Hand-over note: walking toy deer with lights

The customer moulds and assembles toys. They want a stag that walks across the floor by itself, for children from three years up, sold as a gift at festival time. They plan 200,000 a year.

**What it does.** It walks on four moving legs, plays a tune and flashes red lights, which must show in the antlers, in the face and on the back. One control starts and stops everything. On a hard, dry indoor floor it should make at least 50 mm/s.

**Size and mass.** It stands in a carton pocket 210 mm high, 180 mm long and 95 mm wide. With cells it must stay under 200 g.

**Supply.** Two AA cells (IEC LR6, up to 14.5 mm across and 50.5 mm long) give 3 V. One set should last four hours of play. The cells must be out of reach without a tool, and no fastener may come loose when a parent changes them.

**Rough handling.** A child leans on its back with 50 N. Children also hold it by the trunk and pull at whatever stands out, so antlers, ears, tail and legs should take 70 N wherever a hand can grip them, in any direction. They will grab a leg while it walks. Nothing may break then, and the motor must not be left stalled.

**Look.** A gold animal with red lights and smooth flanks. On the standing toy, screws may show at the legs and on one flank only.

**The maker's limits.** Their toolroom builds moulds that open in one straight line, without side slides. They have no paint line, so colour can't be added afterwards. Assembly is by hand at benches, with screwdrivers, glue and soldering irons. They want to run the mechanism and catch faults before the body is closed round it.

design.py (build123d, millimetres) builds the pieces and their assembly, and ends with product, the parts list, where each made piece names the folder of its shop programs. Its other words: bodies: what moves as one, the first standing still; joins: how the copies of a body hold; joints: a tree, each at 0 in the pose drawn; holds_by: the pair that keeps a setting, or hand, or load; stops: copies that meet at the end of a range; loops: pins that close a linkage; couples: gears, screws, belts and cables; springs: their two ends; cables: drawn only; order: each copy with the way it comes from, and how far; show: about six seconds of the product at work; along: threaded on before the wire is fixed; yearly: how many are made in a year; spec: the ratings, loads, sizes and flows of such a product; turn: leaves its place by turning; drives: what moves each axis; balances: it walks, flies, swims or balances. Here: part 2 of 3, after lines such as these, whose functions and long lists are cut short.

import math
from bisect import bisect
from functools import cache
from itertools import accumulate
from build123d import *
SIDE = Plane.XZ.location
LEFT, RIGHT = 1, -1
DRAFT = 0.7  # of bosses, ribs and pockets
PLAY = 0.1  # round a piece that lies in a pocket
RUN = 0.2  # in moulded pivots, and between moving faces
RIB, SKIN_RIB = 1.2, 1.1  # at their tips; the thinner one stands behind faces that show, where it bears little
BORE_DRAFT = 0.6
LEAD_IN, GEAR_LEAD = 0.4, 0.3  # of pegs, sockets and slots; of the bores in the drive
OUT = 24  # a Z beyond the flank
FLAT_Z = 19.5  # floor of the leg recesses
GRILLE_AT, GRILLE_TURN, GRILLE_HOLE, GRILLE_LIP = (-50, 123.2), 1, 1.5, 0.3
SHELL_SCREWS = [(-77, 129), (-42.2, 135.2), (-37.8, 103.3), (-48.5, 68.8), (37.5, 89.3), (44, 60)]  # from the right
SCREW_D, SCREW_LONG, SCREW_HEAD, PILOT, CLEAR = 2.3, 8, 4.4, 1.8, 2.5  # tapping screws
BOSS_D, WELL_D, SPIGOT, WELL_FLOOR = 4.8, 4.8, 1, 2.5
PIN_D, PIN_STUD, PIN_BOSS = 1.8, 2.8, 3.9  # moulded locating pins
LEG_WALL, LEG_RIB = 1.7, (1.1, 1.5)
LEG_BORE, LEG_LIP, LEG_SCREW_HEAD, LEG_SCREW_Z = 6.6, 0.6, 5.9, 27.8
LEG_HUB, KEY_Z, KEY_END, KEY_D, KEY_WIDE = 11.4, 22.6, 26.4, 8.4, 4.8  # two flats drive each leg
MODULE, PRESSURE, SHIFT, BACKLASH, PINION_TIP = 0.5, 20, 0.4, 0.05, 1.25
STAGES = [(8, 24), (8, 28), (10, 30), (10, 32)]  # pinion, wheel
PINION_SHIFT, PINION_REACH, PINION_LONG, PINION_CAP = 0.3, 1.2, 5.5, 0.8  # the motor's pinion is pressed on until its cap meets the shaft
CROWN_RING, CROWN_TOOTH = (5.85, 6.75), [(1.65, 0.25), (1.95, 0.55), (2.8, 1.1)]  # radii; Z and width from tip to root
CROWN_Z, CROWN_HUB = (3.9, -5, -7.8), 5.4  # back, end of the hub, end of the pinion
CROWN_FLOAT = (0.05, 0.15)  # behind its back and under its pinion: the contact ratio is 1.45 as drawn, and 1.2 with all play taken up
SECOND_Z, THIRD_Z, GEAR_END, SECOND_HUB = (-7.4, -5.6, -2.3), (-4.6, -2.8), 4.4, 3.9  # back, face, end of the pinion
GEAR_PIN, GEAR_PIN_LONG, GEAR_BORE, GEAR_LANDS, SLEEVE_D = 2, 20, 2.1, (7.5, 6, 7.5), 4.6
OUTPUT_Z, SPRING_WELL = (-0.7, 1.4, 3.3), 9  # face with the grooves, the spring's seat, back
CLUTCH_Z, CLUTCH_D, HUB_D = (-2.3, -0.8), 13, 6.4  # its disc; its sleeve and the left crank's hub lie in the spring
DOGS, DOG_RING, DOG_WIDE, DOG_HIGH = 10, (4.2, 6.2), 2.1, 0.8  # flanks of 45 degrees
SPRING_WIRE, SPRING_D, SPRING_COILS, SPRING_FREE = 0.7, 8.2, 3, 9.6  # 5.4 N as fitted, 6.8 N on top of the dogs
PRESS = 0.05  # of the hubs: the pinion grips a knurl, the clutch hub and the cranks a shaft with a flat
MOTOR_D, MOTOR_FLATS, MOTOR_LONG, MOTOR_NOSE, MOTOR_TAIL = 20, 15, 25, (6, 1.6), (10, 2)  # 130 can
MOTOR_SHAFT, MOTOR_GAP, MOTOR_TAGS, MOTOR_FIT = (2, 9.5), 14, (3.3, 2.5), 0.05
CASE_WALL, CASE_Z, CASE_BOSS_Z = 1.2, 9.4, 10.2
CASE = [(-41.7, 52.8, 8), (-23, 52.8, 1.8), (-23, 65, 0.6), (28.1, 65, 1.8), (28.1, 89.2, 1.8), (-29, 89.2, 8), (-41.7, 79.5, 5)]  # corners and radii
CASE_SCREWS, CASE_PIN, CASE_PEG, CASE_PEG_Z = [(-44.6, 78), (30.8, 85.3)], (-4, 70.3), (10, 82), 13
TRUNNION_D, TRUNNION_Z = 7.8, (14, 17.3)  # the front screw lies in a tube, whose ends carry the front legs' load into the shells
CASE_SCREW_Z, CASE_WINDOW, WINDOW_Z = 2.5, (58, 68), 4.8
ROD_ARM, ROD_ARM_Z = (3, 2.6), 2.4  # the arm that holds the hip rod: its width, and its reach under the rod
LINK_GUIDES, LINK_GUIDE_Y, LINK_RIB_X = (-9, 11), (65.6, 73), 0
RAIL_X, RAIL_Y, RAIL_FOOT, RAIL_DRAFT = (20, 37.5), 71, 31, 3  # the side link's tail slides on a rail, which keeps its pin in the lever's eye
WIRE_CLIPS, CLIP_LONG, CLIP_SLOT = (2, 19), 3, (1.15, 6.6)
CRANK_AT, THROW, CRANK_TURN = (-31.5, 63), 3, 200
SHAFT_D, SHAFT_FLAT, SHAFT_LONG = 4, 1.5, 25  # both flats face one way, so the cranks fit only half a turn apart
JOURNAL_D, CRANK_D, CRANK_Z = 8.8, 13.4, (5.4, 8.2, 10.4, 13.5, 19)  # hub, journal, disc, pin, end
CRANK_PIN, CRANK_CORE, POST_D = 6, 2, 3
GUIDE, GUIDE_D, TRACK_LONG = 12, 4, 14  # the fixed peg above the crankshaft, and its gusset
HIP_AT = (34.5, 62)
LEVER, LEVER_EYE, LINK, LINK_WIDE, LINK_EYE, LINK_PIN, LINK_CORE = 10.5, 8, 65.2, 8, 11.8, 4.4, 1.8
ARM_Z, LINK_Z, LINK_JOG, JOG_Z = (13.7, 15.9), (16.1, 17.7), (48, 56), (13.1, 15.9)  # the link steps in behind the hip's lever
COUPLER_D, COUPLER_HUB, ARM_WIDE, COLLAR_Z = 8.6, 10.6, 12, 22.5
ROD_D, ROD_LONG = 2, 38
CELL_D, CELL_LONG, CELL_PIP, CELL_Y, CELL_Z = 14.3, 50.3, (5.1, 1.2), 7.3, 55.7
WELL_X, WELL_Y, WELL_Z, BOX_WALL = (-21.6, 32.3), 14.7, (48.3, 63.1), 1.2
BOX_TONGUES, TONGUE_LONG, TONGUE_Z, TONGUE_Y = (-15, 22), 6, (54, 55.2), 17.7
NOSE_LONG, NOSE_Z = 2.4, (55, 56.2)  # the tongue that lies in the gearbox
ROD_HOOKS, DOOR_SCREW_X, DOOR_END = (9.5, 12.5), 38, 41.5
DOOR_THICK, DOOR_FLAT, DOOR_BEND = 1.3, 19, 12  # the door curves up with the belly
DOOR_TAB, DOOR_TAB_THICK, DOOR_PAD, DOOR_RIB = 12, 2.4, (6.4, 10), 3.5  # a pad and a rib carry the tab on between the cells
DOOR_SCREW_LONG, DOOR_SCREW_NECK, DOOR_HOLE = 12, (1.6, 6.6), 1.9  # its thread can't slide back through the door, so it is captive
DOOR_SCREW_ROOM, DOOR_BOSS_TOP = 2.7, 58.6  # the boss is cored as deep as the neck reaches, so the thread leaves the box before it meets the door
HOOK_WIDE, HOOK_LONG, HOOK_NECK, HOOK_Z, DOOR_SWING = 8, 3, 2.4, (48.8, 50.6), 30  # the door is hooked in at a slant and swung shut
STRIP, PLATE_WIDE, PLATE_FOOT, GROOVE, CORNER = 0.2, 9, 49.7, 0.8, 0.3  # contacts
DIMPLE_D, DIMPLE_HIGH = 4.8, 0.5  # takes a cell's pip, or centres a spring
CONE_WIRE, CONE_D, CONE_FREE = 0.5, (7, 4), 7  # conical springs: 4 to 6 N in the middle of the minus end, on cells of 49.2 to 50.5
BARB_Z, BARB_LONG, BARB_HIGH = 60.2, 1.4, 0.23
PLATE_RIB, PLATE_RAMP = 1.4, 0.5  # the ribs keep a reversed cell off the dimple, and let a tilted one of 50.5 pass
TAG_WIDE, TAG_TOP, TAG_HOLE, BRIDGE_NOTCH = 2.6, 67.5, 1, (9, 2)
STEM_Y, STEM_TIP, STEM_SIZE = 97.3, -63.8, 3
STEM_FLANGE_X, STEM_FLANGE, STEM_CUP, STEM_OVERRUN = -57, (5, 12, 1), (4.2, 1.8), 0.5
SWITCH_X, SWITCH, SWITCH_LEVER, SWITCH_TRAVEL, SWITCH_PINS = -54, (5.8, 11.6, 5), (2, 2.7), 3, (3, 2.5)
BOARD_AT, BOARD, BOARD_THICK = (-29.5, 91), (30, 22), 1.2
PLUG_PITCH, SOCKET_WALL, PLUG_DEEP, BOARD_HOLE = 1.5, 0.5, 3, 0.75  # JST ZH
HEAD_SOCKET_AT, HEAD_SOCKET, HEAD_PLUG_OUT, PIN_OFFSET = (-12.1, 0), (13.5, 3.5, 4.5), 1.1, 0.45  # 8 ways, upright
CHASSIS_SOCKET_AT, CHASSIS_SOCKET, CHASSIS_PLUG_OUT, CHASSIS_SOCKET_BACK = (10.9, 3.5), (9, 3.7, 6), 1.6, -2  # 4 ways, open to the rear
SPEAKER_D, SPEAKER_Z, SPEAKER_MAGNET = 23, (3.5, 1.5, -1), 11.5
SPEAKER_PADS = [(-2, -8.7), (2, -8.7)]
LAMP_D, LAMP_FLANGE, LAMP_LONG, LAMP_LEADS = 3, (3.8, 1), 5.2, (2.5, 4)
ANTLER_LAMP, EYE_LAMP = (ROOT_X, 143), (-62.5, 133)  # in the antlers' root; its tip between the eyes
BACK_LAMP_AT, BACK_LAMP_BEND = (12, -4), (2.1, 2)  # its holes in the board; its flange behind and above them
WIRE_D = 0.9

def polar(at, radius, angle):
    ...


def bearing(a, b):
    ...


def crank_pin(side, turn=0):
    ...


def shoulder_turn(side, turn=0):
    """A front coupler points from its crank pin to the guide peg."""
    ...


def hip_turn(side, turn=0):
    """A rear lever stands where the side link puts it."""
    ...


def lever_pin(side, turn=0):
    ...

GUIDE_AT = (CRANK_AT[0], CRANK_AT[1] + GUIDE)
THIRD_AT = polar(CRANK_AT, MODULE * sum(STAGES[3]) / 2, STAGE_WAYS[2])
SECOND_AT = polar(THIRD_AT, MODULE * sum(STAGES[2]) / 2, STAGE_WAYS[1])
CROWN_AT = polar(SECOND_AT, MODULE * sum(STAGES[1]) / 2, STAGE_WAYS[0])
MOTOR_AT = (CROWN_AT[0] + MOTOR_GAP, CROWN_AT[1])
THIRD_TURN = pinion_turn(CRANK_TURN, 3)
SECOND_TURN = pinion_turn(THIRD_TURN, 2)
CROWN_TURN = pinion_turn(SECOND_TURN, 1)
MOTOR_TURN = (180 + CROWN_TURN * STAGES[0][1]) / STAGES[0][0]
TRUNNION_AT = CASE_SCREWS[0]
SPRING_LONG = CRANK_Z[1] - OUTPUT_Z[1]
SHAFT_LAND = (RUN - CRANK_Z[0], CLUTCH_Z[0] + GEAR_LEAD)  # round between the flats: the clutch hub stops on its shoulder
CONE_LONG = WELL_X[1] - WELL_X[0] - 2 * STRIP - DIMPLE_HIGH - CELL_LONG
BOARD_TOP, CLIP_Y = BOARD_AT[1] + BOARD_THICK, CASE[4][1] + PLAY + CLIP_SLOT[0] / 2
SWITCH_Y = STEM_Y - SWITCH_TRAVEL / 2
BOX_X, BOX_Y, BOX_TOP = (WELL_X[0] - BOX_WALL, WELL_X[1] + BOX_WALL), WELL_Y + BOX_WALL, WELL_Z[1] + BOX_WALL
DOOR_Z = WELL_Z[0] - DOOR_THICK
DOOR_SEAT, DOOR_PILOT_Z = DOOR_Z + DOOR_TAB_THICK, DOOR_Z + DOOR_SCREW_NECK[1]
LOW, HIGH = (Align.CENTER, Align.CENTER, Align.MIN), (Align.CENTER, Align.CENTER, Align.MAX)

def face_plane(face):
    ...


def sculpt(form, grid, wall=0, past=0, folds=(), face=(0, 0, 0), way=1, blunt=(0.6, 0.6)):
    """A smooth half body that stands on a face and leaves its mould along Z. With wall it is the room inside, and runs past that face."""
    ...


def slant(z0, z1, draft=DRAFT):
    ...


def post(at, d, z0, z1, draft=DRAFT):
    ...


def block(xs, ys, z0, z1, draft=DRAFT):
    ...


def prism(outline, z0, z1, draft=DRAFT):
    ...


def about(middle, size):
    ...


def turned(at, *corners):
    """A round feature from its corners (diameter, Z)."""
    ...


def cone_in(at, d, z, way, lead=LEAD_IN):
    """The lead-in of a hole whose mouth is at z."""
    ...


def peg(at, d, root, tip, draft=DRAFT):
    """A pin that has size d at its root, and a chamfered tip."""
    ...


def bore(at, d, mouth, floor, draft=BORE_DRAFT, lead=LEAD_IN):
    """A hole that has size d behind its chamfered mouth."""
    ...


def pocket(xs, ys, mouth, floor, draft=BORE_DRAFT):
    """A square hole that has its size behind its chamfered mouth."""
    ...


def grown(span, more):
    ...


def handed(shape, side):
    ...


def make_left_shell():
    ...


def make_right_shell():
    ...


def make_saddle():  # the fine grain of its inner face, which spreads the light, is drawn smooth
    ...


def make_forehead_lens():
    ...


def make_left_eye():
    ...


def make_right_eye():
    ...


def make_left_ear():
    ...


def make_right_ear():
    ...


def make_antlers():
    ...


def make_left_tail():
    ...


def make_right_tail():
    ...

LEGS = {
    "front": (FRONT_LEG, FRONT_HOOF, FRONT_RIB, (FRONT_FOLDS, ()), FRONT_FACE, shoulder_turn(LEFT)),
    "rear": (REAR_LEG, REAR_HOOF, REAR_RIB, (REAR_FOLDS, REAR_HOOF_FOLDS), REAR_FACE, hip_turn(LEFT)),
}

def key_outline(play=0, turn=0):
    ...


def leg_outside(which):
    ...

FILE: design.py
@cache
def leg_room(which):
    """The open inside of a leg, less its rib and its keyed hub."""
    form, hoof, line, folds, face, turn = LEGS[which]
    with BuildPart() as ribbing:
        edge = lambda thick, z: Wire.make_polygon([(x - thick / 2, y, z) for x, y in line] + [(x + thick / 2, y, z) for x, y in line[::-1]])
        add(Solid.make_loft([edge(LEG_RIB[0], FLAT_Z), edge(LEG_RIB[1], LEG_SCREW_Z + 5)], ruled=True))
        split(bisect_by=face_plane(face).offset(0.4))
        add(post((0, 0), LEG_HUB + 1.4, KEY_Z + RUN, FLAT_Z - 1, 2), mode=Mode.SUBTRACT)  # room for the hip's collar
        add(post((0, 0), LEG_HUB, KEY_Z + RUN, LEG_SCREW_Z + 5))
        add(prism(key_outline(PLAY, turn), KEY_Z, KEY_END, -1), mode=Mode.SUBTRACT)
        add(prism(key_outline(PLAY + 2 * LEAD_IN, turn), KEY_Z + RUN, KEY_Z + RUN + 2 * LEAD_IN, -45), mode=Mode.SUBTRACT)
        add(post((0, 0), CLEAR, KEY_END, LEG_SCREW_Z, 0), mode=Mode.SUBTRACT)
    with BuildPart() as room:
        add(sculpt(form, (40, 14), LEG_WALL, past=0.4, folds=folds[0][:1], face=face, blunt=(1.5, 1.5)))
        add(sculpt(hoof, (16, 8), LEG_WALL, past=0.6, face=face, blunt=(2, 2)))
        add(ribbing.part, mode=Mode.SUBTRACT)
    return room.part


@cache
def make_leg(which):
    with BuildPart() as leg:
        add(leg_outside(which))
        add(leg_room(which), mode=Mode.SUBTRACT)
    return leg.part


def make_front_left_leg():
    return make_leg("front")


def make_front_right_leg():
    return make_leg("front").mirror(Plane.XY)


def make_rear_left_leg():
    return make_leg("rear")


def make_rear_right_leg():
    return make_leg("rear").mirror(Plane.XY)


# ---- Gears
def teeth(count, shift, reach=PINION_TIP):
    """An involute gear with a tooth on +X. Pinions are shifted out, and their wheels in."""
    angle, pitch = math.radians(PRESSURE), MODULE * count / 2
    base, tip, root = pitch * math.cos(angle), pitch + MODULE * min(1 + shift, reach), pitch - MODULE * (1.25 - shift)
    involute = lambda a: math.tan(a) - a
    half = lambda r: math.degrees((MODULE * (math.pi / 2 + 2 * shift * math.tan(angle)) - BACKLASH) / (2 * pitch) + involute(angle) - involute(math.acos(min(base / r, 1))))
    with BuildSketch() as gear:
        with BuildLine():
            for middle in (360 * k / count for k in range(count)):
                flanks = [[polar((0, 0), r, middle + way * half(r)) for r in (root, max(base, root) + 0.02, (max(base, root) + tip) / 2, tip)] for way in (-1, 1)]
                for flank in flanks:
                    Line(flank[:2])
                    ThreePointArc(flank[1:])
                Line(flanks[0][-1], flanks[1][-1])
                Line(flanks[1][0], polar((0, 0), root, middle + 360 / count - half(root)))
        make_face()
    return gear.sketch


def gear_bore(stage, back, end):
    """Runs on its pin along a straight land behind the wheel's back, and opens with draft toward the other end."""
    way = math.copysign(1, end - back)
    land, neck = back + way * GEAR_LANDS[stage], end - way * GEAR_LEAD
    wide = GEAR_BORE + 2 * slant(land, neck, BORE_DRAFT)
    return turned((0, 0), (GEAR_BORE + 2 * GEAR_LEAD, back), (GEAR_BORE, back + way * GEAR_LEAD), (GEAR_BORE, land), (wide, neck), (wide + 2 * GEAR_LEAD, end))


def make_motor_pinion():
    with BuildPart() as pinion:
        extrude(teeth(STAGES[0][0], PINION_SHIFT, PINION_REACH), PINION_LONG)
        add(bore((0, 0), MOTOR_SHAFT[0] - PRESS, 0, PINION_LONG - PINION_CAP, 0, GEAR_LEAD), mode=Mode.SUBTRACT)
    return pinion.part


def make_crown_gear():
    """Its long hub keeps it square on its pin."""
    (inner, outer), (back, hub, end), roots = CROWN_RING, CROWN_Z, CROWN_TOOTH[-1][0]
    with BuildPart() as tooth:
        with BuildSketch(Plane.YZ.offset(inner)):
            Polygon(*[(way * wide / 2, z) for way in (1, -1) for z, wide in CROWN_TOOTH[::way]], align=None)
        extrude(amount=outer - inner - 0.05)
    with BuildPart() as crown:
        add([post((0, 0), 2 * outer, roots, back, 0), post((0, 0), CROWN_HUB, hub, roots, BORE_DRAFT)])
        with PolarLocations(0, STAGES[0][1]):
            add(tooth.part)
        extrude(Pos(0, 0, end) * teeth(STAGES[1][0], SHIFT), hub - end)
        add(gear_bore(0, back, end), mode=Mode.SUBTRACT)
    return crown.part


def compound_gear(stage, back, face, end):
    with BuildPart() as gear:
        extrude(Pos(0, 0, back) * teeth(STAGES[stage][1], -SHIFT), face - back)
        extrude(Pos(0, 0, face) * teeth(STAGES[stage + 1][0], SHIFT), end - face)
        if end < GEAR_END:
            add(post((0, 0), SECOND_HUB, end, GEAR_END, -BORE_DRAFT))
        add(gear_bore(stage, back, GEAR_END), mode=Mode.SUBTRACT)
    return gear.part


def make_second_gear():
    return compound_gear(1, *SECOND_Z)


def make_third_gear():
    return compound_gear(2, *THIRD_Z, GEAR_END)


def shaft_seat(mouth, floor):
    """The press seat on the crankshaft, with its flat toward +Y."""
    with BuildPart() as seat:
        add(bore((0, 0), SHAFT_D - PRESS, mouth, floor, 0, GEAR_LEAD))
        add(block(about(0, SHAFT_D), (SHAFT_FLAT, SHAFT_D), mouth + GEAR_LEAD, floor, 0), mode=Mode.SUBTRACT)
    return seat.part


def dogs(play=0):
    """The clutch's dogs or, with play at their crests and ends, the grooves that lie on their flanks."""
    foot, high = CLUTCH_Z[1], DOG_HIGH + play
    with BuildPart() as dog:
        with BuildSketch(Plane.YZ.offset(DOG_RING[0] - 2 * play)):
            with Locations((0, foot)):
                Trapezoid(DOG_WIDE, high, 45, align=(Align.CENTER, Align.MIN))
        extrude(amount=DOG_RING[1] - DOG_RING[0] + 4 * play)
    return [Rot(0, 0, 360 * k / DOGS) * dog.part for k in range(DOGS)]


def make_clutch_hub():
    back, face = CLUTCH_Z
    with BuildPart() as hub:
        add([post((0, 0), CLUTCH_D, back, face, 0), peg((0, 0), HUB_D, face, GEAR_END, BORE_DRAFT)])
        add(dogs())
        add(shaft_seat(back, GEAR_END), mode=Mode.SUBTRACT)
    return hub.part


def make_output_gear():
    face, seat, back = OUTPUT_Z
    with BuildPart() as gear:
        extrude(Pos(0, 0, face) * teeth(STAGES[3][1], -SHIFT), back - face)
        add([bore((0, 0), HUB_D + RUN, face, seat, 0, GEAR_LEAD), bore((0, 0), SPRING_WELL, back, seat, 0, GEAR_LEAD)], mode=Mode.SUBTRACT)
        add(dogs(PLAY), mode=Mode.SUBTRACT)
    return gear.part


def make_clutch_spring():
    with BuildPart() as spring:
        Cylinder(SPRING_D / 2, SPRING_LONG, align=LOW)
        Hole(SPRING_D / 2 - SPRING_WIRE)
    return spring.part


# ---- Gearbox
def case_outline(inset=0):
    with BuildSketch() as outline:
        Polygon([corner[:2] for corner in CASE], align=None)
        for x, y, radius in CASE:
            fillet(outline.vertices().sort_by_distance((x, y))[0], radius)
        if inset:
            offset(amount=-inset)
    return outline.sketch


def case_notches(side):
    """What opens to the joint: seats for the motor's two ends and the battery box's nose, room for the output gear, the leads' slots, their way under the rail, and the hip rod's hole."""
    wall = (CASE[1][0] - 2, CASE[1][0] + 1)
    with BuildPart() as notches:
        with Locations(Plane((*MOTOR_AT, 0), z_dir=(1, 0, 0))):
            add([post((0, 0), MOTOR_NOSE[0] + MOTOR_FIT, -2, 0, 0), post((0, 0), MOTOR_TAIL[0] + MOTOR_FIT, MOTOR_LONG - 1, MOTOR_LONG + 2, 0)])
        add([block(wall, CASE_WINDOW, WINDOW_Z, 0), pocket(wall, grown(NOSE_Z, PLAY), 0, TONGUE_LONG / 2 + PLAY, 0)])
        add(block((RAIL_FOOT, RAIL_X[1] + 1), about(RAIL_Y, 2 * RIB), CASE_Z - CASE_WALL, 0, RAIL_DRAFT))
        if side == RIGHT:
            add([block(about(x, CLIP_LONG), about(CLIP_Y, CLIP_SLOT[0]), 0, CLIP_SLOT[1], -DRAFT) for x in WIRE_CLIPS])
            add([cone_in(at, PILOT, 0, 1) for at in CASE_SCREWS] + [bore(HIP_AT, ROD_D + PLAY, 0, ROD_ARM_Z, 0)])
    return notches.part


def crank_bearing():
    return bore(CRANK_AT, JOURNAL_D + 0.15, CASE_BOSS_Z, CRANK_Z[1] - 2 * RUN, 0, GEAR_LEAD)


def rod_arm():
    """Reaches over the battery box and down behind it, round the hip rod."""
    (wide, reach), (x, y, _), front = ROD_ARM, CASE[3], BOX_X[1] + RUN
    with BuildPart() as arm:
        with BuildSketch() as outline:
            Polygon((x - 2, y), (front, y), (front, HIP_AT[1] - reach), (HIP_AT[0] + wide, HIP_AT[1] - reach), (HIP_AT[0] + wide, y + wide), (x - CASE_WALL, y + wide), align=None)
            fillet(outline.vertices().group_by(Axis.X)[-1], 2)
        extrude(amount=ROD_ARM_Z)
    return arm.part


def make_case(side):
    """Half of the gearbox. The right half takes the threads, the leads and the hip rod, and the train is built up in it; the left one takes the screw heads."""
    floor, (mx, my), axles = CASE_Z - CASE_WALL, MOTOR_AT, (CROWN_AT, SECOND_AT, THIRD_AT)
    ends = (CROWN_Z[0] + CROWN_FLOAT[0], GEAR_END + RUN, GEAR_END + RUN) if side == LEFT else (CROWN_FLOAT[1] - CROWN_Z[2], RUN - SECOND_Z[0], RUN - THIRD_Z[0])
    pin_end, ear = GEAR_PIN_LONG / 2 + PLAY, CASE_SCREW_Z + 2 if side == LEFT else SCREW_LONG - CASE_SCREW_Z + 0.5
    with BuildPart() as case:
        add(prism(case_outline(), 0, CASE_Z, -DRAFT))
        add(block(RAIL_X, about(RAIL_Y, RIB), JOG_Z[0] - RUN, 0))  # the rail
        if side == RIGHT:
            add(rod_arm())
        add(prism(case_outline(CASE_WALL), 0, floor, -DRAFT), mode=Mode.SUBTRACT)
        # the motor's front wall, the ribs under its flats, and the bosses
        add(block((mx - PLAY - RIB, mx - PLAY), about(my, MOTOR_D + 2.8), 0, floor + 0.2, BORE_DRAFT))
        add([block(about(mx + MOTOR_LONG * part, RIB), about(my, MOTOR_D / 2), (MOTOR_FLATS + MOTOR_FIT) / 2, floor, 0) for part in (0.2, 0.8)])
        add([post(at, SLEEVE_D, end, floor, BORE_DRAFT) for at, end in zip(axles, ends)])
        add([post(at, SLEEVE_D, CASE_Z, pin_end + 1, 0) for at in axles] + [post(CRANK_AT, JOURNAL_D + 2.6, floor, CASE_BOSS_Z, 0)])
        add([post(CASE_PIN, PIN_BOSS, 0, floor), post(CASE_SCREWS[1], WELL_D + 2 * CASE_WALL, 0, ear, -DRAFT)])
        # the tube and the peg that sit in the shell, and the shoulder's guide peg with the gusset that its arm slides on
        add([peg(TRUNNION_AT, TRUNNION_D, 0, TRUNNION_Z[1], BORE_DRAFT), peg(CASE_PEG, POST_D, floor, CASE_PEG_Z, BORE_DRAFT)])
        add([peg(GUIDE_AT, GUIDE_D + PLAY, floor, LINK_Z[1], BORE_DRAFT), block(about(GUIDE_AT[0], TRACK_LONG), about(GUIDE_AT[1], RIB), ARM_Z[0] - RUN, floor)])
        # fins that keep the side link from buckling, and clips for the leads, which the left half shuts
        add([block(about(x, RIB), LINK_GUIDE_Y, LINK_Z[0] - RUN - PLAY, floor) for x in LINK_GUIDES])
        add([block(about(x, CLIP_LONG), about(CLIP_Y, CLIP_SLOT[0] + 2 * RIB), 0, RIB + (CLIP_SLOT[1] if side == RIGHT else 0), -DRAFT) for x in WIRE_CLIPS])
        with BuildPart(mode=Mode.SUBTRACT):
            add([bore(at, GEAR_PIN + PLAY / 4 + 2 * slant(end, pin_end, BORE_DRAFT), end, pin_end) for at, end in zip(axles, ends)])
            add([crank_bearing(), case_notches(side), post(GUIDE_AT, LINK_CORE, ARM_Z[0], floor)])
            if side == LEFT:
                add([post(at, CLEAR, 0, CASE_SCREW_Z) for at in CASE_SCREWS] + [post(at, WELL_D, CASE_SCREW_Z, OUT, BORE_DRAFT) for at in CASE_SCREWS])
                add(post(CASE_PIN, PIN_D, CASE_WALL, CASE_Z))
            else:
                add([post(at, PILOT, LEAD_IN, ear, BORE_DRAFT) for at in CASE_SCREWS] + [post(TRUNNION_AT, WELL_D, ear, OUT, BORE_DRAFT), bore(CASE_PIN, PIN_D + PLAY, 0, floor)])
        if side == LEFT:
            add(peg(CASE_PIN, PIN_D, 0, -2.5))
    return handed(case.part, side)


def make_left_case():
    return make_case(LEFT)


def make_right_case():
    return make_case(RIGHT)


# ---- Cranks and linkage
def make_crankshaft():
    with BuildPart() as shaft:
        Cylinder(SHAFT_D / 2, SHAFT_LONG)
        chamfer(shaft.edges().filter_by(GeomType.CIRCLE), GEAR_LEAD)
        add([block(about(0, SHAFT_D), (SHAFT_FLAT, SHAFT_D), shoulder, way * SHAFT_LONG, 0) for shoulder, way in zip(SHAFT_LAND, (-1, 1))], mode=Mode.SUBTRACT)
    return shaft.part


def make_hip_rod():
    with BuildPart() as rod:
        Cylinder(ROD_D / 2, ROD_LONG, align=LOW)
    return rod.part


def make_crank():
    """Pressed on until the shaft meets the floor of its seat. The clutch spring bears on the left crank's journal."""
    hub, journal, disc, pin, end = CRANK_Z
    with BuildPart() as crank:
        add([peg((0, 0), HUB_D, journal, hub, 0), post((0, 0), JOURNAL_D, journal, disc, 0), post((0, 0), CRANK_D, disc, pin, -1), peg((THROW, 0), CRANK_PIN, pin, end, BORE_DRAFT)])
        fillet(crank.edges().filter_by(GeomType.CIRCLE).filter_by_position(Axis.Z, pin - PLAY, pin + PLAY).sort_by(SortBy.RADIUS)[0], LEAD_IN)
        add([shaft_seat(hub, SHAFT_LONG / 2), post((THROW, 0), CRANK_CORE, pin, end)], mode=Mode.SUBTRACT)
    return crank.part


def lobe(d0, d1, reach):
    """A round at the origin and one at reach along Y, with their tangents."""
    lean = math.degrees(math.asin((d0 - d1) / 2 / reach))
    near, far = ([polar((0, y), d / 2, angle) for angle in (lean, middle, 180 - lean)] for y, d, middle in ((0, d0, -90), (reach, d1, 90)))
    with BuildSketch() as outline:
        with BuildLine():
            for end in (0, -1):
                Line(near[end], far[end])
            ThreePointArc(near)
            ThreePointArc(far)
        make_face()
    return outline.sketch


def leg_post(foot):
    """The post of a coupler: a journal, the key for the leg, and a pilot for the leg's screw."""
    with BuildPart() as stub:
        add([post((0, 0), COUPLER_D, foot, KEY_Z, -BORE_DRAFT), prism(key_outline(), KEY_Z, KEY_END, -1)])
        chamfer(stub.edges().group_by(Axis.Z)[-1], LEAD_IN)
        add(bore((0, 0), PILOT, KEY_END, foot, 0), mode=Mode.SUBTRACT)
    return stub.part


def make_shoulder_coupler():
    """Rides on the crank pin; its slot slides on the guide peg, so the leg lifts as it swings forward."""
    with BuildPart() as coupler:
        with BuildSketch(Plane.XY.offset(ARM_Z[0])):
            add(lobe(COUPLER_HUB, ARM_WIDE, GUIDE + THROW))
            SlotCenterPoint((0, GUIDE), (0, GUIDE + THROW + 0.4), GUIDE_D + RUN, mode=Mode.SUBTRACT)
        extrude(amount=ARM_Z[1] - ARM_Z[0])
        chamfer(coupler.faces().sort_by(Axis.Z)[0].inner_wires()[0].edges(), LEAD_IN)
        add(leg_post(ARM_Z[1]))
        add(bore((0, 0), CRANK_PIN + RUN, ARM_Z[0], CRANK_Z[-1] + RUN), mode=Mode.SUBTRACT)
    return coupler.part


def make_hip_coupler():
    """Rocks in the shell and on the hip rod; the side link's pin lies in the eye of its lever."""
    with BuildPart() as coupler:
        extrude(Pos(0, 0, LINK_Z[0]) * lobe(COUPLER_HUB, LEVER_EYE, LEVER), LINK_Z[1] - LINK_Z[0], dir=(0, 0, 1))
        add(leg_post(LINK_Z[1]))
        add([bore((0, 0), ROD_D + RUN, LINK_Z[0], ROD_LONG / 2 + RUN, 0), bore((0, LEVER), LINK_PIN + RUN, *LINK_Z, 0, GEAR_LEAD)], mode=Mode.SUBTRACT)
    return coupler.part


def link_face(k):
    """The side link's inner (0) or outer (1) face, along the link: X and Z."""
    return [(-LINK, LINK_Z[k]), (LINK_JOG[0], LINK_Z[k]), (LINK_JOG[1], JOG_Z[k]), (2 * LINK, JOG_Z[k])]


def make_side_link():
    with BuildPart() as link:
        with BuildSketch() as outline:
            Circle(LINK_EYE / 2)
            SlotCenterPoint((LINK / 2, 0), (LINK, 0), LINK_WIDE)
            fillet([v for v in outline.vertices() if 0 < v.X < LINK / 2 and abs(v.Y) > 1], LINK_WIDE / 2)
        extrude(amount=OUT)
        with BuildSketch(Plane.XZ):
            Polygon(*link_face(0), *link_face(1)[::-1], align=None)
        extrude(amount=LINK_EYE, both=True, mode=Mode.INTERSECT)
        add(peg((LINK, 0), LINK_PIN, JOG_Z[1], LINK_Z[1], 0))
        add([bore((0, 0), COUPLER_D + RUN, *LINK_Z, 0, GEAR_LEAD), post((LINK, 0), LINK_CORE, LINK_Z[1] - RIB, JOG_Z[0])], mode=Mode.SUBTRACT)
    return link.part


# ---- Battery box, door and contacts
def belly(inset=0):
    """All that lies above the door's outer face, or above its inner one."""
    with BuildPart() as above:
        with BuildSketch(Plane.YZ):
            with Locations((0, DOOR_Z + inset)):
                RectangleRounded(DOOR_FLAT + 2 * (DOOR_BEND - inset), 4 * DOOR_BEND, DOOR_BEND - inset, align=(Align.CENTER, Align.MIN))
        extrude(amount=2 * DOOR_END, both=True)
    return above.part

def box_room():
    """The well, less the grooved ribs that hold the contacts; their ends are ramps for the cells."""
    (front, rear), (mouth, roof) = WELL_X, WELL_Z
    edges = [(front, 1, way * (CELL_Y + PLATE_WIDE / 2), way) for way in (-1, 1)]
    edges += [(rear, -1, cell * CELL_Y + way * PLATE_WIDE / 2, way) for cell in (-1, 1) for way in (-1, 1)]
    with BuildPart() as room:
        add(block(WELL_X, about(0, 2 * WELL_Y), roof, mouth, BORE_DRAFT))
        fillet(room.edges().group_by(Axis.Z)[-1].filter_by(Axis.X), 2)
        for wall, inward, edge, way in edges:
            with BuildPart(mode=Mode.SUBTRACT) as stop:
                add(block((wall - inward, wall + inward * PLATE_RIB), (edge - way * GROOVE, edge + way * RIB), PLATE_FOOT, roof + 1, BORE_DRAFT))
                chamfer(stop.edges().group_by(Axis.Z)[0].sort_by(Axis((0, 0, 0), (inward, 0, 0)))[-1], PLATE_RAMP)
            add(block((wall, wall + inward * (STRIP + PLAY)), (edge - way * 2 * GROOVE, edge + way * PLAY), roof, mouth, BORE_DRAFT))
    return room.part


def door_rooms():
    """The notches in the ends of the box, for the door's hook and its tab."""
    ends = [((BOX_X[0], WELL_X[0]), HOOK_WIDE, HOOK_Z[1] + 0.8), ((WELL_X[1], DOOR_END + 1), DOOR_TAB, DOOR_SEAT)]
    return [block(xs, about(0, wide + 2 * RUN), WELL_Z[0], top, 0) for xs, wide, top in ends]


def door_screw_room():
    """The counterbore in which the door's screw turns free once it is undone, and the lead-in of its pilot."""
    mouth = (DOOR_SCREW_ROOM + 2 * LEAD_IN, DOOR_SEAT), (DOOR_SCREW_ROOM, DOOR_SEAT + LEAD_IN)
    return turned((DOOR_SCREW_X, 0), *mouth, (PILOT + 2 * LEAD_IN, DOOR_PILOT_Z), (PILOT, DOOR_PILOT_Z + LEAD_IN))


def rod_hook_rooms():
    """The room under the two hooks that hold the hip rod down."""
    with BuildPart() as rooms:
        with BuildSketch(Plane.XZ.offset(ROD_HOOKS[0])):
            with Locations(HIP_AT):
                Circle((ROD_D + PLAY) / 2)
                Rectangle(ROD_D + PLAY, 2, align=(Align.CENTER, Align.MAX))
        extrude(amount=ROD_HOOKS[1] - ROD_HOOKS[0])
        mirror(about=Plane.XZ)
    return rooms.part


def door_tab(wide=DOOR_TAB):
    with BuildSketch() as tab:
        with Locations((DOOR_END, 0)):
            Rectangle(DOOR_END - WELL_X[1], wide, align=(Align.MAX, Align.CENTER))
        fillet(tab.vertices().group_by(Axis.X)[-1], wide / 4)
    return tab.sketch


def make_battery_box():
    (mouth, roof), boss = WELL_Z, DOOR_BOSS_TOP
    with BuildPart() as box:
        add(block(BOX_X, about(0, 2 * BOX_Y), mouth, BOX_TOP, -BORE_DRAFT))
        fillet(box.edges().group_by(Axis.Z)[-1].filter_by(Axis.X), 2 + BOX_WALL)
        # tongues for the shells; the nose and two hooks over the hip rod tie the box to the gearbox
        add([block(about(x, TONGUE_LONG), about(0, 2 * TONGUE_Y), *TONGUE_Z, 0) for x in BOX_TONGUES])
        add(block((BOX_X[0] - NOSE_LONG, WELL_X[0]), about(0, TONGUE_LONG), *NOSE_Z, 0))
        add([block((WELL_X[1], HIP_AT[0] + 2.2), [way * y for y in ROD_HOOKS], HIP_AT[1] - 0.7, BOX_TOP, 0) for way in (-1, 1)])
        # the seat of the door's tab, and the boss of its screw with a web to the wall
        extrude(Pos(0, 0, DOOR_SEAT) * door_tab(), BOX_WALL)
        add([post((DOOR_SCREW_X, 0), BOSS_D, DOOR_SEAT, boss, -DRAFT), block((WELL_X[1], DOOR_SCREW_X), about(0, RIB), boss, DOOR_SEAT, BORE_DRAFT)])
        with BuildPart(mode=Mode.SUBTRACT):
            add([box_room(), rod_hook_rooms(), *door_rooms()])
            add([post((DOOR_SCREW_X, 0), PILOT, DOOR_PILOT_Z + LEAD_IN, boss, BORE_DRAFT), door_screw_room()])
            add([block((WELL_X[1] - 1, WELL_X[1]), about(way * CELL_Y, TAG_WIDE + 0.4), roof, BOX_TOP, 0) for way in (-1, 1)])
        add(belly(DOOR_THICK), mode=Mode.INTERSECT)
    return box.part


def make_battery_door():
    front, rear, (pad_wide, pad_long) = BOX_X[0] + PLAY, WELL_X[1] - PLATE_RIB, DOOR_PAD
    with BuildPart() as door:
        with BuildSketch(Plane.XY.offset(DOOR_Z)) as plate:
            with Locations((front, 0)):
                Rectangle(BOX_X[1] - PLAY - front, 2 * BOX_Y, align=(Align.MIN, Align.CENTER))
            fillet(plate.vertices(), 0.5)
        extrude(amount=DOOR_BEND)
        add(belly(), mode=Mode.INTERSECT)
        add(belly(DOOR_THICK), mode=Mode.SUBTRACT)
        # the tab and the hook run out in pads, and a rib joins them between the cells
        with BuildSketch(Plane.XY.offset(DOOR_Z)):
            add(door_tab())
            with Locations((rear, 0)):
                Rectangle(PLATE_RIB, DOOR_TAB, align=(Align.MIN, Align.CENTER))
            for x, way in ((rear, -1), (front + HOOK_NECK, 1)):
                Polygon(*[(x + way * along, half * wide / 2) for half, along, wide in ((-1, 0, pad_wide), (-1, pad_long, RIB), (1, pad_long, RIB), (1, 0, pad_wide))][::way], align=None)
        extrude(amount=DOOR_TAB_THICK)
        with BuildPart() as hook:
            add(block((front, front + HOOK_NECK), about(0, HOOK_WIDE), WELL_Z[0], HOOK_Z[1], 0))
            chamfer(hook.edges().group_by(Axis.X)[-1].sort_by(Axis.Z)[-1], 1)
            add(block((BOX_X[0] - HOOK_LONG, front), about(0, HOOK_WIDE), *HOOK_Z, 0))
            chamfer(hook.edges().group_by(Axis.X)[0].sort_by(Axis.Z)[0], LEAD_IN)
        add(block((WELL_X[0] + 2 * STRIP, rear), about(0, SKIN_RIB), WELL_Z[0] + DOOR_RIB, WELL_Z[0]))
        add(bore((DOOR_SCREW_X, 0), DOOR_HOLE, DOOR_Z, DOOR_SEAT, 0, GEAR_LEAD), mode=Mode.SUBTRACT)
    return door.part


def contact_blank(wide, tag):
    """A contact's flat plate, X across the well and Y up, with barbs that bite into its grooves."""
    with BuildSketch() as blank:
        with Locations((0, PLATE_FOOT)):
            Rectangle(wide, WELL_Z[1] - PLATE_FOOT, align=(Align.CENTER, Align.MIN))
            if tag:
                Rectangle(TAG_WIDE, TAG_TOP - PLATE_FOOT, align=(Align.CENTER, Align.MIN))
            else:  # the door's hook passes under the bridge
                Rectangle(BRIDGE_NOTCH[0], 2 * BRIDGE_NOTCH[1], mode=Mode.SUBTRACT)
        fillet(blank.vertices(), CORNER)
        for way in (-1, 1):
            Polygon(*[(way * (wide / 2 + out), BARB_Z + up) for out, up in ((0, 0), (BARB_HIGH, 0), (0, BARB_LONG))][::way], align=None)
        if tag:
            with Locations((0, TAG_TOP - TAG_WIDE / 2)):
                Circle(TAG_HOLE / 2, mode=Mode.SUBTRACT)
    return blank.sketch


def contact(wide, dimples, tag=False):
    with BuildPart() as plate:
        extrude(contact_blank(wide, tag), STRIP)
        add([post((x, CELL_Z), DIMPLE_D, STRIP + DIMPLE_HIGH, STRIP, 45) for x in dimples])
        add([post((x, CELL_Z), DIMPLE_D, DIMPLE_HIGH, 0, 45) for x in dimples], mode=Mode.SUBTRACT)
    return plate.part


def make_end_contact():
    return contact(PLATE_WIDE, [0], tag=True)


def make_bridge_contact():
    return contact(2 * CELL_Y + PLATE_WIDE, [-CELL_Y, CELL_Y])


# ---- Switch stem and board
def make_switch_stem():
    """Z points forward from the flange, which covers the slot; the cup behind it sits on the switch's lever, and the throat keeps it there."""
    (wide, high, thick), (cup, deep) = STEM_FLANGE, STEM_CUP
    with BuildPart() as stem:
        add(block(about(0, STEM_SIZE), about(0, STEM_SIZE), 0, STEM_FLANGE_X - STEM_TIP, -DRAFT))
        fillet(stem.edges().group_by(Axis.Z)[-1], 0.3)
        Box(wide, high, thick, align=HIGH)
        Box(cup, cup, thick + deep, align=HIGH)
        Box(SWITCH_LEVER[0] + PLAY, SWITCH_LEVER[0] + PLAY, thick + deep, align=HIGH, mode=Mode.SUBTRACT)
    return stem.part


def head_pin(k):
    """Place on the board of pin k of the head's socket."""
    return HEAD_SOCKET_AT[0], HEAD_SOCKET_AT[1] + (k - 4.5) * PLUG_PITCH


def back_lamp_holes():
    return [(BACK_LAMP_AT[0], BACK_LAMP_AT[1] + way * LAMP_LEADS[0] / 2) for way in (1, -1)]


def make_sound_board():
    with BuildPart() as board:
        Box(*BOARD, BOARD_THICK, align=LOW)
        with Locations([head_pin(k + 1) for k in range(8)] + back_lamp_holes()):
            Hole(BOARD_HOLE / 2)
    return board.part


# ---- Bought parts
def screw(head, washer=0, long=SCREW_LONG, neck=None):
    """A cross-head tapping screw; with washer, the flanged one that holds a leg; with neck, the captive one of the door."""
    shank = [(SCREW_D / 2, -neck[1] - 0.3), (neck[0] / 2, -neck[1]), (neck[0] / 2, 0)] if neck else [(SCREW_D / 2, 0)]
    with BuildPart() as made:
        with BuildSketch(Plane.XZ):
            with BuildLine():
                Polyline((0, 1.9), (0, -long), (0.25, -long), (SCREW_D / 2, 1.85 - long), *shank, (head / 2, 0), (head / 2, 1.1), (1.4, 1.9), close=True)
            make_face()
            if washer:
                Rectangle(washer / 2, 0.5, align=Align.MIN)
        revolve()
        with BuildSketch(Plane.XY.offset(1.9)):
            Rectangle(2.4, 0.55)
            Rectangle(0.55, 2.4)
        extrude(amount=-1.1, mode=Mode.SUBTRACT)
    return made.part


def make_screw():
    return screw(SCREW_HEAD)


def make_leg_screw():
    return screw(SCREW_HEAD - 0.4, LEG_SCREW_HEAD)


def make_door_screw():
    return screw(SCREW_HEAD, long=DOOR_SCREW_LONG, neck=DOOR_SCREW_NECK)


def make_cell_spring():  # its coils are drawn as a plain cone
    with BuildPart() as spring:
        add(turned((0, 0), *zip(CONE_D, (0, CONE_LONG))))
        add(turned((0, 0), *zip([d - 2 * CONE_WIRE for d in CONE_D], (0, CONE_LONG))), mode=Mode.SUBTRACT)
    return spring.part


def plug_nose(size, grip=0):
    """What a plug has inside its socket, which grips it; a rib off the middle keys it."""
    long, wide, high = size
    with BuildPart() as nose:
        with Locations((0, 0, high)):
            Box(long - 2 * SOCKET_WALL + grip, wide - 2 * SOCKET_WALL + grip, PLUG_DEEP, align=HIGH)
        with Locations((long / 2 - PLUG_PITCH, wide / 2 - SOCKET_WALL, high)):
            Box(2 * SOCKET_WALL, 2 * SOCKET_WALL, PLUG_DEEP, align=HIGH)
    return nose.part


def plug(size, out):
    with BuildPart() as housing:
        add(plug_nose(size, PRESS))
        with Locations((0, 0, size[2])):
            Box(*size[:2], out, align=LOW)
    return housing.part


def make_head_plug():
    return plug(HEAD_SOCKET, HEAD_PLUG_OUT)


def make_chassis_plug():
    return plug(CHASSIS_SOCKET, CHASSIS_PLUG_OUT)


def make_head_socket():
    with BuildPart() as socket:
        Box(*HEAD_SOCKET, align=LOW)
        add(plug_nose(HEAD_SOCKET), mode=Mode.SUBTRACT)
        with Locations([(head_pin(k + 1)[1], PIN_OFFSET) for k in range(8)]):
            Cylinder(0.25, BOARD_THICK + 1, align=HIGH)
    return socket.part


def make_chassis_socket():
    with BuildPart() as socket:
        Box(*CHASSIS_SOCKET, align=LOW)
        add(plug_nose(CHASSIS_SOCKET), mode=Mode.SUBTRACT)
        with Locations((0, -CHASSIS_SOCKET[1] / 2)), GridLocations(PLUG_PITCH, 0, 4, 1):
            Box(0.5, 0.3, 0.8, align=(Align.CENTER, Align.MIN, Align.MAX))
    return socket.part


def make_gear_pin():
    with BuildPart() as pin:
        Cylinder(GEAR_PIN / 2, GEAR_PIN_LONG, align=LOW)
        chamfer(pin.edges().filter_by(GeomType.CIRCLE), 0.2)
    return pin.part


def make_motor():
    with BuildPart() as can:
        Cylinder(MOTOR_D / 2, MOTOR_LONG, align=HIGH)
        Box(MOTOR_FLATS, MOTOR_D, MOTOR_LONG, align=HIGH, mode=Mode.INTERSECT)
        Cylinder(MOTOR_NOSE[0] / 2, MOTOR_NOSE[1], align=LOW)
        Cylinder(MOTOR_TAIL[0] / 2, MOTOR_LONG + MOTOR_TAIL[1], align=HIGH)
        with Locations([(0, way * MOTOR_TAGS[0], -MOTOR_LONG - MOTOR_TAIL[1]) for way in (-1, 1)]):
            Box(1.6, 0.3, MOTOR_TAGS[1], align=HIGH)
        add(post((0, 0), MOTOR_SHAFT[0] + 0.05, MOTOR_NOSE[1], -MOTOR_LONG - 0.1, 0), mode=Mode.SUBTRACT)
        add(post((0, 0), 13.4, -2.9, -18.1, 0), mode=Mode.SUBTRACT)
    return can.part


def make_motor_rotor():
    with BuildPart() as rotor:
        add([post((0, 0), MOTOR_SHAFT[0], -MOTOR_LONG, MOTOR_SHAFT[1], 0), post((0, 0), 12.6, -3, -18, 0)])
    return rotor.part


def make_cell():
    with BuildPart() as cell:
        Cylinder(CELL_D / 2, CELL_LONG - CELL_PIP[1], align=LOW)
        chamfer(cell.edges().filter_by(GeomType.CIRCLE), 0.4)
        Cylinder(CELL_PIP[0] / 2, CELL_LONG, align=LOW)
    return cell.part


def make_switch():
    with BuildPart() as body:
        Box(*SWITCH, align=HIGH)
        with GridLocations(0, SWITCH_PINS[0], 1, 3):
            Box(0.8, 0.4, SWITCH[2] + SWITCH_PINS[1], align=HIGH)
        Box(SWITCH_LEVER[0] + PLAY, SWITCH_LEVER[0] + SWITCH_TRAVEL, 0.5, align=HIGH, mode=Mode.SUBTRACT)
        with Locations((0, 0, -0.5)):
            Box(4.1, 5 + SWITCH_TRAVEL, 2.1, align=HIGH, mode=Mode.SUBTRACT)
    return body.part


def make_switch_slider():
    with BuildPart() as slider:
        with Locations((0, 0, -0.55)):
            Box(4, 5, 2, align=HIGH)
            Box(SWITCH_LEVER[0], SWITCH_LEVER[0], SWITCH_LEVER[1] + 0.55, align=LOW)
    return slider.part


def make_speaker():
    front, rim, back = SPEAKER_Z
    with BuildPart() as speaker:
        with BuildSketch(Plane.XZ):
            r, magnet = SPEAKER_D / 2, SPEAKER_MAGNET / 2
            Polygon((0, back), (magnet, back), (magnet, rim - 0.8), (magnet + 1.5, rim), (r, rim), (r, front), (r - 1.2, front), (r - 1.2, front - 0.4), (3.5, rim + 0.4), (0, front - 0.8), align=None)
        revolve()
        with Locations([(*at, rim) for at in SPEAKER_PADS]):
            Box(2, 1.6, 0.5, align=HIGH)
    return speaker.part


def lamp_body(dome=True):
    with BuildPart() as lamp:
        Cylinder(LAMP_D / 2, LAMP_LONG, align=LOW)
        if dome:
            fillet(lamp.edges().sort_by(Axis.Z)[-1], LAMP_D / 2 - 0.05)
        else:  # a hollow cone throws the light out sideways
            add(post((0, 0), RUN, LAMP_LONG - LAMP_D / 2 + RUN, LAMP_LONG, 45), mode=Mode.SUBTRACT)
        Cylinder(LAMP_FLANGE[0] / 2, LAMP_FLANGE[1], align=LOW)
    return lamp.part


def head_lamp(dome):
    with BuildPart() as lamp:
        add(lamp_body(dome))
        with GridLocations(LAMP_LEADS[0], 0, 2, 1):
            Box(0.45, 0.45, LAMP_LEADS[1], align=HIGH)
    return lamp.part


def make_antler_lamp():
    return head_lamp(dome=True)


def make_eye_lamp():
    return head_lamp(dome=False)


def make_back_lamp():  # its leads are bent down into the board
    reach, drop = BACK_LAMP_BEND
    with BuildPart() as lamp:
        add(lamp_body())
        with GridLocations(LAMP_LEADS[0], 0, 2, 1):
            Box(0.45, 0.45, reach + 0.225, align=HIGH)
            with Locations((0, 0, -reach)):
                Box(0.45, drop + BOARD_THICK + 0.8, 0.45, align=(Align.CENTER, Align.MAX, Align.CENTER))
    return lamp.part


# ---- Places in the assembly
def side_view(at, turn=0, z=0):
    return SIDE * Pos(*at, z) * Rot(0, 0, turn)


def forward(at, turn=0):
    """For a piece whose Z points to the nose."""
    return Plane((at[0], 0, at[1]), x_dir=(0, -1, 0), z_dir=(-1, 0, 0)).location * Rot(0, 0, turn)


def spot(at, z=0):
    """A point of the side view, in the product's frame."""
    return [at[0], -z, at[1]]


def wire(colour, *corners, bend=3.2 * WIRE_D):
    """A wire from terminal to terminal, which rounds the corners between."""
    points = [Vector(c) for c in corners]
    ways = [(b - a).normalized() for a, b in zip(points, points[1:])]
    through = [(points[0], ways[0])]
    for corner, before, after in zip(points[1:], ways, ways[1:]):
        cut = bend * math.tan(math.radians(before.get_angle(after)) / 2)
        through += [(corner - before * cut, before), (corner + after * cut, after)]
    through.append((points[-1], ways[-1]))
    return {"d": WIRE_D, "finish": f"{colour} plastic", "through": [["body", [round(v, 2) for v in p], [round(v, 3) for v in way]] for p, way in through]}


def on_board(at, along=0, up=0):
    return Vector(BOARD_AT[0] + at[0] + along, at[1], BOARD_TOP + up)


def from_head_plug(k, rise=2):
    """The first two corners of the wire that rises from pin k."""
    return [on_board(head_pin(k), PIN_OFFSET, HEAD_SOCKET[2] + HEAD_PLUG_OUT + up) for up in (0, rise)]


def to_switch(k, height):
    """Over the board's front edge, and from the side onto a pin of the switch."""
    start, top = from_head_plug(k, 3.9)
    x = SWITCH_X + SWITCH[2] + SWITCH_PINS[1] - 0.5
    return [start, top, (x, top.Y, top.Z), (x, top.Y, height), (x, math.copysign(0.4, top.Y), height)]


def over_case(k, last):
    """From pin k of the chassis plug down onto the gearbox, and through its clips."""
    x, y = CHASSIS_SOCKET_AT
    start = on_board((x, y + (k - 2.5) * PLUG_PITCH), CHASSIS_SOCKET_BACK + CHASSIS_SOCKET[2] + CHASSIS_PLUG_OUT, CHASSIS_SOCKET[1] / 2)
    return [start, start + (2, 0, 0), (WIRE_CLIPS[0] - 5, start.Y, CLIP_Y), (last, start.Y, CLIP_Y)]


def to_contact(k, last, way):
    """On past the end of the gearbox, and down to a contact's tag."""
    return [*over_case(k, last), *((WELL_X[1] - STRIP / 2, way * CELL_Y, z) for z in (CLIP_Y, TAG_TOP))]


def to_motor(k, last, y, way):
    """Down behind the gearbox, and from the side onto a tag of the motor."""
    x, z = MOTOR_AT[0] + MOTOR_LONG + MOTOR_TAIL[1] + 1, MOTOR_AT[1] + way * MOTOR_TAGS[0]
    return [*over_case(k, last), (x, y, CLIP_Y), (x, y, z), (x, 0.8, z)]


def to_speaker(k):
    x, y = SPEAKER_PADS[k]
    return [(GRILLE_AT[0] + x, 2.5, GRILLE_AT[1] + y - 4), (GRILLE_AT[0] + x, 0.6 - SPEAKER_Z[1], GRILLE_AT[1] + y)]


def to_lamp(at, way):
    x, z = at[0] + way * LAMP_LEADS[0] / 2, at[1] - LAMP_LEADS[1]
    return [(x, 0, z - 3), (x, 0, z)]


if __name__ == "__main__":
    OVER, BACK = Rot(0, 180, 0), Rot(180, 0, 0)
    tapping, leg_screw, pin, cell = make_screw(), make_leg_screw(), make_gear_pin(), make_cell()
    end_contact, cell_spring = make_end_contact(), make_cell_spring()
    head_socket = Pos(on_board(HEAD_SOCKET_AT, PIN_OFFSET)) * Rot(0, 0, 90)
    chassis_socket = Pos(on_board(CHASSIS_SOCKET_AT, CHASSIS_SOCKET_BACK, CHASSIS_SOCKET[1] / 2)) * Plane.YZ.location
    crank, shoulder, hip, link = make_crank(), make_shoulder_coupler(), make_hip_coupler(), make_side_link()
    assembly = Compound(children=[
        SIDE * make_left_shell(),  # Left shell-1
        SIDE * make_right_shell(),  # Right shell-1
        SIDE * make_saddle(),  # Saddle lens-1
        SIDE * make_forehead_lens(),  # Forehead lens-1
        SIDE * make_left_eye(),  # Left eye-1
        SIDE * make_right_eye(),  # Right eye-1
        SIDE * make_left_ear(),  # Left ear-1
        SIDE * make_right_ear(),  # Right ear-1
        Plane.YZ.location * make_antlers(),  # Antlers-1
        SIDE * make_left_tail(),  # Left tail half-1
        SIDE * make_right_tail(),  # Right tail half-1
        side_view(crank_pin(LEFT)) * make_front_left_leg(),  # Front left leg-1
        side_view(crank_pin(RIGHT), shoulder_turn(RIGHT) - shoulder_turn(LEFT)) * make_front_right_leg(),  # Front right leg-1
        side_view(HIP_AT) * make_rear_left_leg(),  # Rear left leg-1
        side_view(HIP_AT, hip_turn(RIGHT) - hip_turn(LEFT)) * make_rear_right_leg(),  # Rear right leg-1
        *[side_view(at, 0, LEG_SCREW_Z) * leg_screw for at in (crank_pin(LEFT), HIP_AT)],  # Leg screw
        *[side_view(at, 0, -LEG_SCREW_Z) * OVER * leg_screw for at in (crank_pin(RIGHT), HIP_AT)],  # Leg screw
        *[side_view(at, 0, -WELL_FLOOR) * OVER * tapping for at in SHELL_SCREWS],  # Shell screw
        SIDE * make_left_case(),  # Left gearbox half-1
        SIDE * make_right_case(),  # Right gearbox half-1
        *[side_view(at, 0, CASE_SCREW_Z) * tapping for at in CASE_SCREWS],  # Gearbox screw
        forward(MOTOR_AT) * make_motor(),  # Motor-1
        forward(MOTOR_AT) * make_motor_rotor(),  # Motor rotor-1
        forward(MOTOR_AT, MOTOR_TURN) * Pos(0, 0, MOTOR_SHAFT[1] + PINION_CAP - PINION_LONG) * make_motor_pinion(),  # Motor pinion-1
        side_view(CROWN_AT, CROWN_TURN) * make_crown_gear(),  # Crown gear-1
        side_view(SECOND_AT, SECOND_TURN) * make_second_gear(),  # Second gear-1
        side_view(THIRD_AT, THIRD_TURN) * make_third_gear(),  # Third gear-1
        side_view(CRANK_AT, CRANK_TURN) * make_output_gear(),  # Output gear-1
        side_view(CRANK_AT, CRANK_TURN) * make_clutch_hub(),  # Clutch hub-1
        side_view(CRANK_AT, 0, OUTPUT_Z[1]) * make_clutch_spring(),  # Clutch spring-1
        *[side_view(at, 0, -GEAR_PIN_LONG / 2) * pin for at in (CROWN_AT, SECOND_AT, THIRD_AT)],  # Gear pin
        side_view(CRANK_AT, CRANK_TURN) * make_crankshaft(),  # Crankshaft-1
        side_view(CRANK_AT, CRANK_TURN) * crank,  # Crank-1
        side_view(CRANK_AT, CRANK_TURN) * OVER * crank,  # Crank-2
        side_view(crank_pin(LEFT), shoulder_turn(LEFT)) * shoulder,  # Shoulder coupler-1
        side_view(crank_pin(RIGHT), shoulder_turn(RIGHT)) * OVER * shoulder,  # Shoulder coupler-2
        side_view(HIP_AT, hip_turn(LEFT)) * hip,  # Hip coupler-1
        side_view(HIP_AT, hip_turn(RIGHT)) * OVER * hip,  # Hip coupler-2
        side_view(crank_pin(LEFT), bearing(crank_pin(LEFT), lever_pin(LEFT))) * link,  # Side link-1
        side_view(crank_pin(RIGHT), bearing(crank_pin(RIGHT), lever_pin(RIGHT))) * BACK * link,  # Side link-2
        side_view(HIP_AT, 0, -ROD_LONG / 2) * make_hip_rod(),  # Hip rod-1
        Location() * make_battery_box(),  # Battery box-1
        Location() * make_battery_door(),  # Battery door-1
        Pos(DOOR_SCREW_X, 0, DOOR_Z) * BACK * make_door_screw(),  # Door screw-1
        Pos(0, -CELL_Y) * forward((WELL_X[1], 0)) * end_contact,  # Plus contact-1
        Pos(0, CELL_Y) * forward((WELL_X[1], 0)) * end_contact,  # Minus contact-1
        Pos(WELL_X[0], 0) * Plane.YZ.location * make_bridge_contact(),  # Bridge contact-1
        Pos(WELL_X[0] + STRIP, -CELL_Y, CELL_Z) * Rot(0, 90, 0) * cell_spring,  # Cell spring-1
        Pos(WELL_X[1] - STRIP, CELL_Y, CELL_Z) * Rot(0, -90, 0) * cell_spring,  # Cell spring-2
        Pos(WELL_X[1] - STRIP - DIMPLE_HIGH - CELL_LONG, -CELL_Y, CELL_Z) * Rot(0, 90, 0) * cell,  # Cell-1
        Pos(WELL_X[0] + STRIP + DIMPLE_HIGH + CELL_LONG, CELL_Y, CELL_Z) * Rot(0, -90, 0) * cell,  # Cell-2
        forward((SWITCH_X, SWITCH_Y)) * make_switch(),  # Switch-1
        forward((SWITCH_X, STEM_Y)) * make_switch_slider(),  # Switch slider-1
        forward((STEM_FLANGE_X, STEM_Y)) * make_switch_stem(),  # Switch stem-1
        Pos(spot(BOARD_AT)) * make_sound_board(),  # Sound board-1
        head_socket * make_head_socket(),  # Head socket-1
        head_socket * make_head_plug(),  # Head plug-1
        chassis_socket * make_chassis_socket(),  # Chassis socket-1
        chassis_socket * make_chassis_plug(),  # Chassis plug-1
        side_view(GRILLE_AT) * make_speaker(),  # Speaker-1
        Pos(spot(ANTLER_LAMP)) * make_antler_lamp(),  # Antler lamp-1
        Pos(spot(EYE_LAMP)) * make_eye_lamp(),  # Eye lamp-1
        Pos(on_board(BACK_LAMP_AT, *BACK_LAMP_BEND)) * Plane.YZ.location * make_back_lamp(),  # Back lamp-1
    ])

GOLD, RUBY, ACROSS = "#d9981c plastic", "#a80f28 translucent plastic", [0, -1, 0]
FROM_LEFT, FROM_RIGHT, FROM_BELOW = {"from": [0, -1, 0], "travel": 50}, {"from": [0, 1, 0], "travel": 50}, {"from": [0, 0, -1], "travel": 25}
FROM_FRONT, FROM_REAR = {"from": [-1, 0, 0], "travel": 10}, {"from": [1, 0, 0], "travel": 10}
MOTOR = "brushed DC motor, size 130, knurled shaft, 3 V, 8100 rpm free, 6200 rpm at 0.5 mN m and 0.3 A, stall 2.2 mN m and 1 A"
SLIDE_SWITCH = "slide switch SPDT with detent, 11.6 x 5.8, travel 3, 1.5 A 6 V"
SELF_TAPPING = [{"male": True, "d": SCREW_D, "pitch": -1, "from": [0, 0, 0], "to": [0, 0, -SCREW_LONG]}]
CELL_SPRING = f"conical battery spring, nickel-plated steel wire {CONE_WIRE}, {CONE_D[0]} to {CONE_D[1]} across, free length {CONE_FREE}, 1.3 N/mm"


def made(folder, material, finish, **more):
    return {"folder": folder, "material": material, "finish": finish, **more}


def hinge(name, on, moves, at, z=0, **more):
    return {"name": name, "type": "hinge", "on": on, "moves": moves, "at": spot(at, z), "axis": ACROSS, **more}


def copies(name, count):
    return [f"{name}-{k + 1}" for k in range(count)]


product = {
    "name": "Walking toy deer with lights",
    "yearly": 200000,
    "pieces": {
        "Left shell": made("left_shell", "ABS", GOLD),
        "Right shell": made("right_shell", "ABS", GOLD),
        "Saddle lens": made("saddle", "PC", RUBY),
        "Forehead lens": made("forehead_lens", "PC", RUBY),
        "Left eye": made("left_eye", "PC", RUBY),
        "Right eye": made("right_eye", "PC", RUBY),
        "Left ear": made("left_ear", "ABS", GOLD),
        "Right ear": made("right_ear", "ABS", GOLD),
        "Antlers": made("antlers", "TPU", RUBY),  # gives way when a child pulls at it, and springs back
        "Left tail half": made("left_tail", "ABS", GOLD),
        "Right tail half": made("right_tail", "ABS", GOLD),
        "Front left leg": made("front_left_leg", "ABS", GOLD),
        "Front right leg": made("front_right_leg", "ABS", GOLD),
        "Rear left leg": made("rear_left_leg", "ABS", GOLD),
        "Rear right leg": made("rear_right_leg", "ABS", GOLD),
        "Left gearbox half": made("left_case", "ABS", "#e8e2d0 plastic"),
        "Right gearbox half": made("right_case", "ABS", "#e8e2d0 plastic"),
        "Motor pinion": made("motor_pinion", "acetal (POM)", "white plastic"),
        "Crown gear": made("crown_gear", "PA6", "#efe6c8 plastic"),
        "Second gear": made("second_gear", "acetal (POM)", "white plastic"),
        "Third gear": made("third_gear", "PA6", "#efe6c8 plastic"),
        "Output gear": made("output_gear", "acetal (POM)", "white plastic"),
        "Clutch hub": made("clutch_hub", "PA6", "#efe6c8 plastic"),
        "Clutch spring": made("clutch_spring", "spring steel", "steel"),
        "Crankshaft": made("crankshaft", "steel C45", "steel"),
        "Hip rod": made("hip_rod", "steel C45", "steel"),
        "Crank": made("crank", "acetal (POM)", "white plastic"),
        "Shoulder coupler": made("shoulder_coupler", "PA6", "#efe6c8 plastic"),
        "Hip coupler": made("hip_coupler", "PA6", "#efe6c8 plastic"),
        "Side link": made("side_link", "acetal (POM)", "white plastic"),
        "Battery box": made("battery_box", "ABS", GOLD),
        "Battery door": made("battery_door", "ABS", GOLD),
        "Plus contact": made("end_contact", "steel DC01", "nickel"),
        "Minus contact": made("end_contact", "steel DC01", "nickel"),
        "Bridge contact": made("bridge_contact", "steel DC01", "nickel"),
        "Switch stem": made("switch_stem", "ABS", "#ee1c1c plastic"),
        "Sound board": made("sound_board", "FR4", "green"),
        "Leg screw": {"bought": "washer-head tapping screw 2.3 x 8, cross recess, nickel plated", "material": "steel", "finish": "nickel", "grams": 0.4, "threads": SELF_TAPPING},
        "Shell screw": {"bought": "TAPPING 2.3x8"},
        "Gearbox screw": {"bought": "TAPPING 2.3x8"},
        "Door screw": {
            "bought": "captive tapping screw 2.3 x 12 with a neck of 1.6 x 6.6, pan head, cross recess, nickel plated", "material": "steel", "finish": "nickel", "grams": 0.35,
            "threads": [{**SELF_TAPPING[0], "from": [0, 0, -DOOR_SCREW_NECK[1]], "to": [0, 0, -DOOR_SCREW_LONG]}],
        },
        "Cell spring": {"bought": CELL_SPRING, "material": "spring steel", "finish": "nickel", "grams": 0.12},
        "Gear pin": {"bought": f"ISO2338 {GEAR_PIN}x{GEAR_PIN_LONG}"},
        "Motor": {"bought": MOTOR, "material": "steel", "finish": "zinc steel", "grams": 11},
        "Motor rotor": {"bought": MOTOR, "material": "steel", "finish": "steel", "grams": 5},
        "Cell": {"bought": "CELL AA", "grams": 23},  # alkaline LR6
        "Switch": {"bought": SLIDE_SWITCH, "material": "steel", "finish": "nickel", "grams": 0.8},
        "Switch slider": {"bought": SLIDE_SWITCH, "material": "PA6", "finish": "black plastic", "grams": 0.1},
        "Speaker": {"bought": "film speaker 23 mm, 8 ohm 0.25 W", "material": "steel", "finish": "black plastic", "grams": 3.5},
        "Head socket": {"bought": "JST B8B-ZR socket, 8 ways, 1.5 pitch, 1 A", "material": "PA6", "finish": "white plastic", "grams": 0.25},
        "Head plug": {"bought": "JST ZHR-8 plug, 8 ways, crimped to its leads", "material": "PA6", "finish": "white plastic", "grams": 0.2},
        "Chassis socket": {"bought": "JST S4B-ZR-SM4A socket, 4 ways, 1.5 pitch, 1 A", "material": "PA6", "finish": "white plastic", "grams": 0.2},
        "Chassis plug": {"bought": "JST ZHR-4 plug, 4 ways, crimped to its leads", "material": "PA6", "finish": "white plastic", "grams": 0.1},
        "Antler lamp": {"bought": "LED 3", "finish": "red clear plastic"},
        "Eye lamp": {"bought": "red LED 3 mm with a concave top, side-emitting, 2 V 20 mA", "material": "acrylic", "finish": "red clear plastic", "grams": 0.15},
        "Back lamp": {"bought": "red LED 3 mm with right-angle leads, 2 V 20 mA", "material": "acrylic", "finish": "red clear plastic", "grams": 0.15},
    },
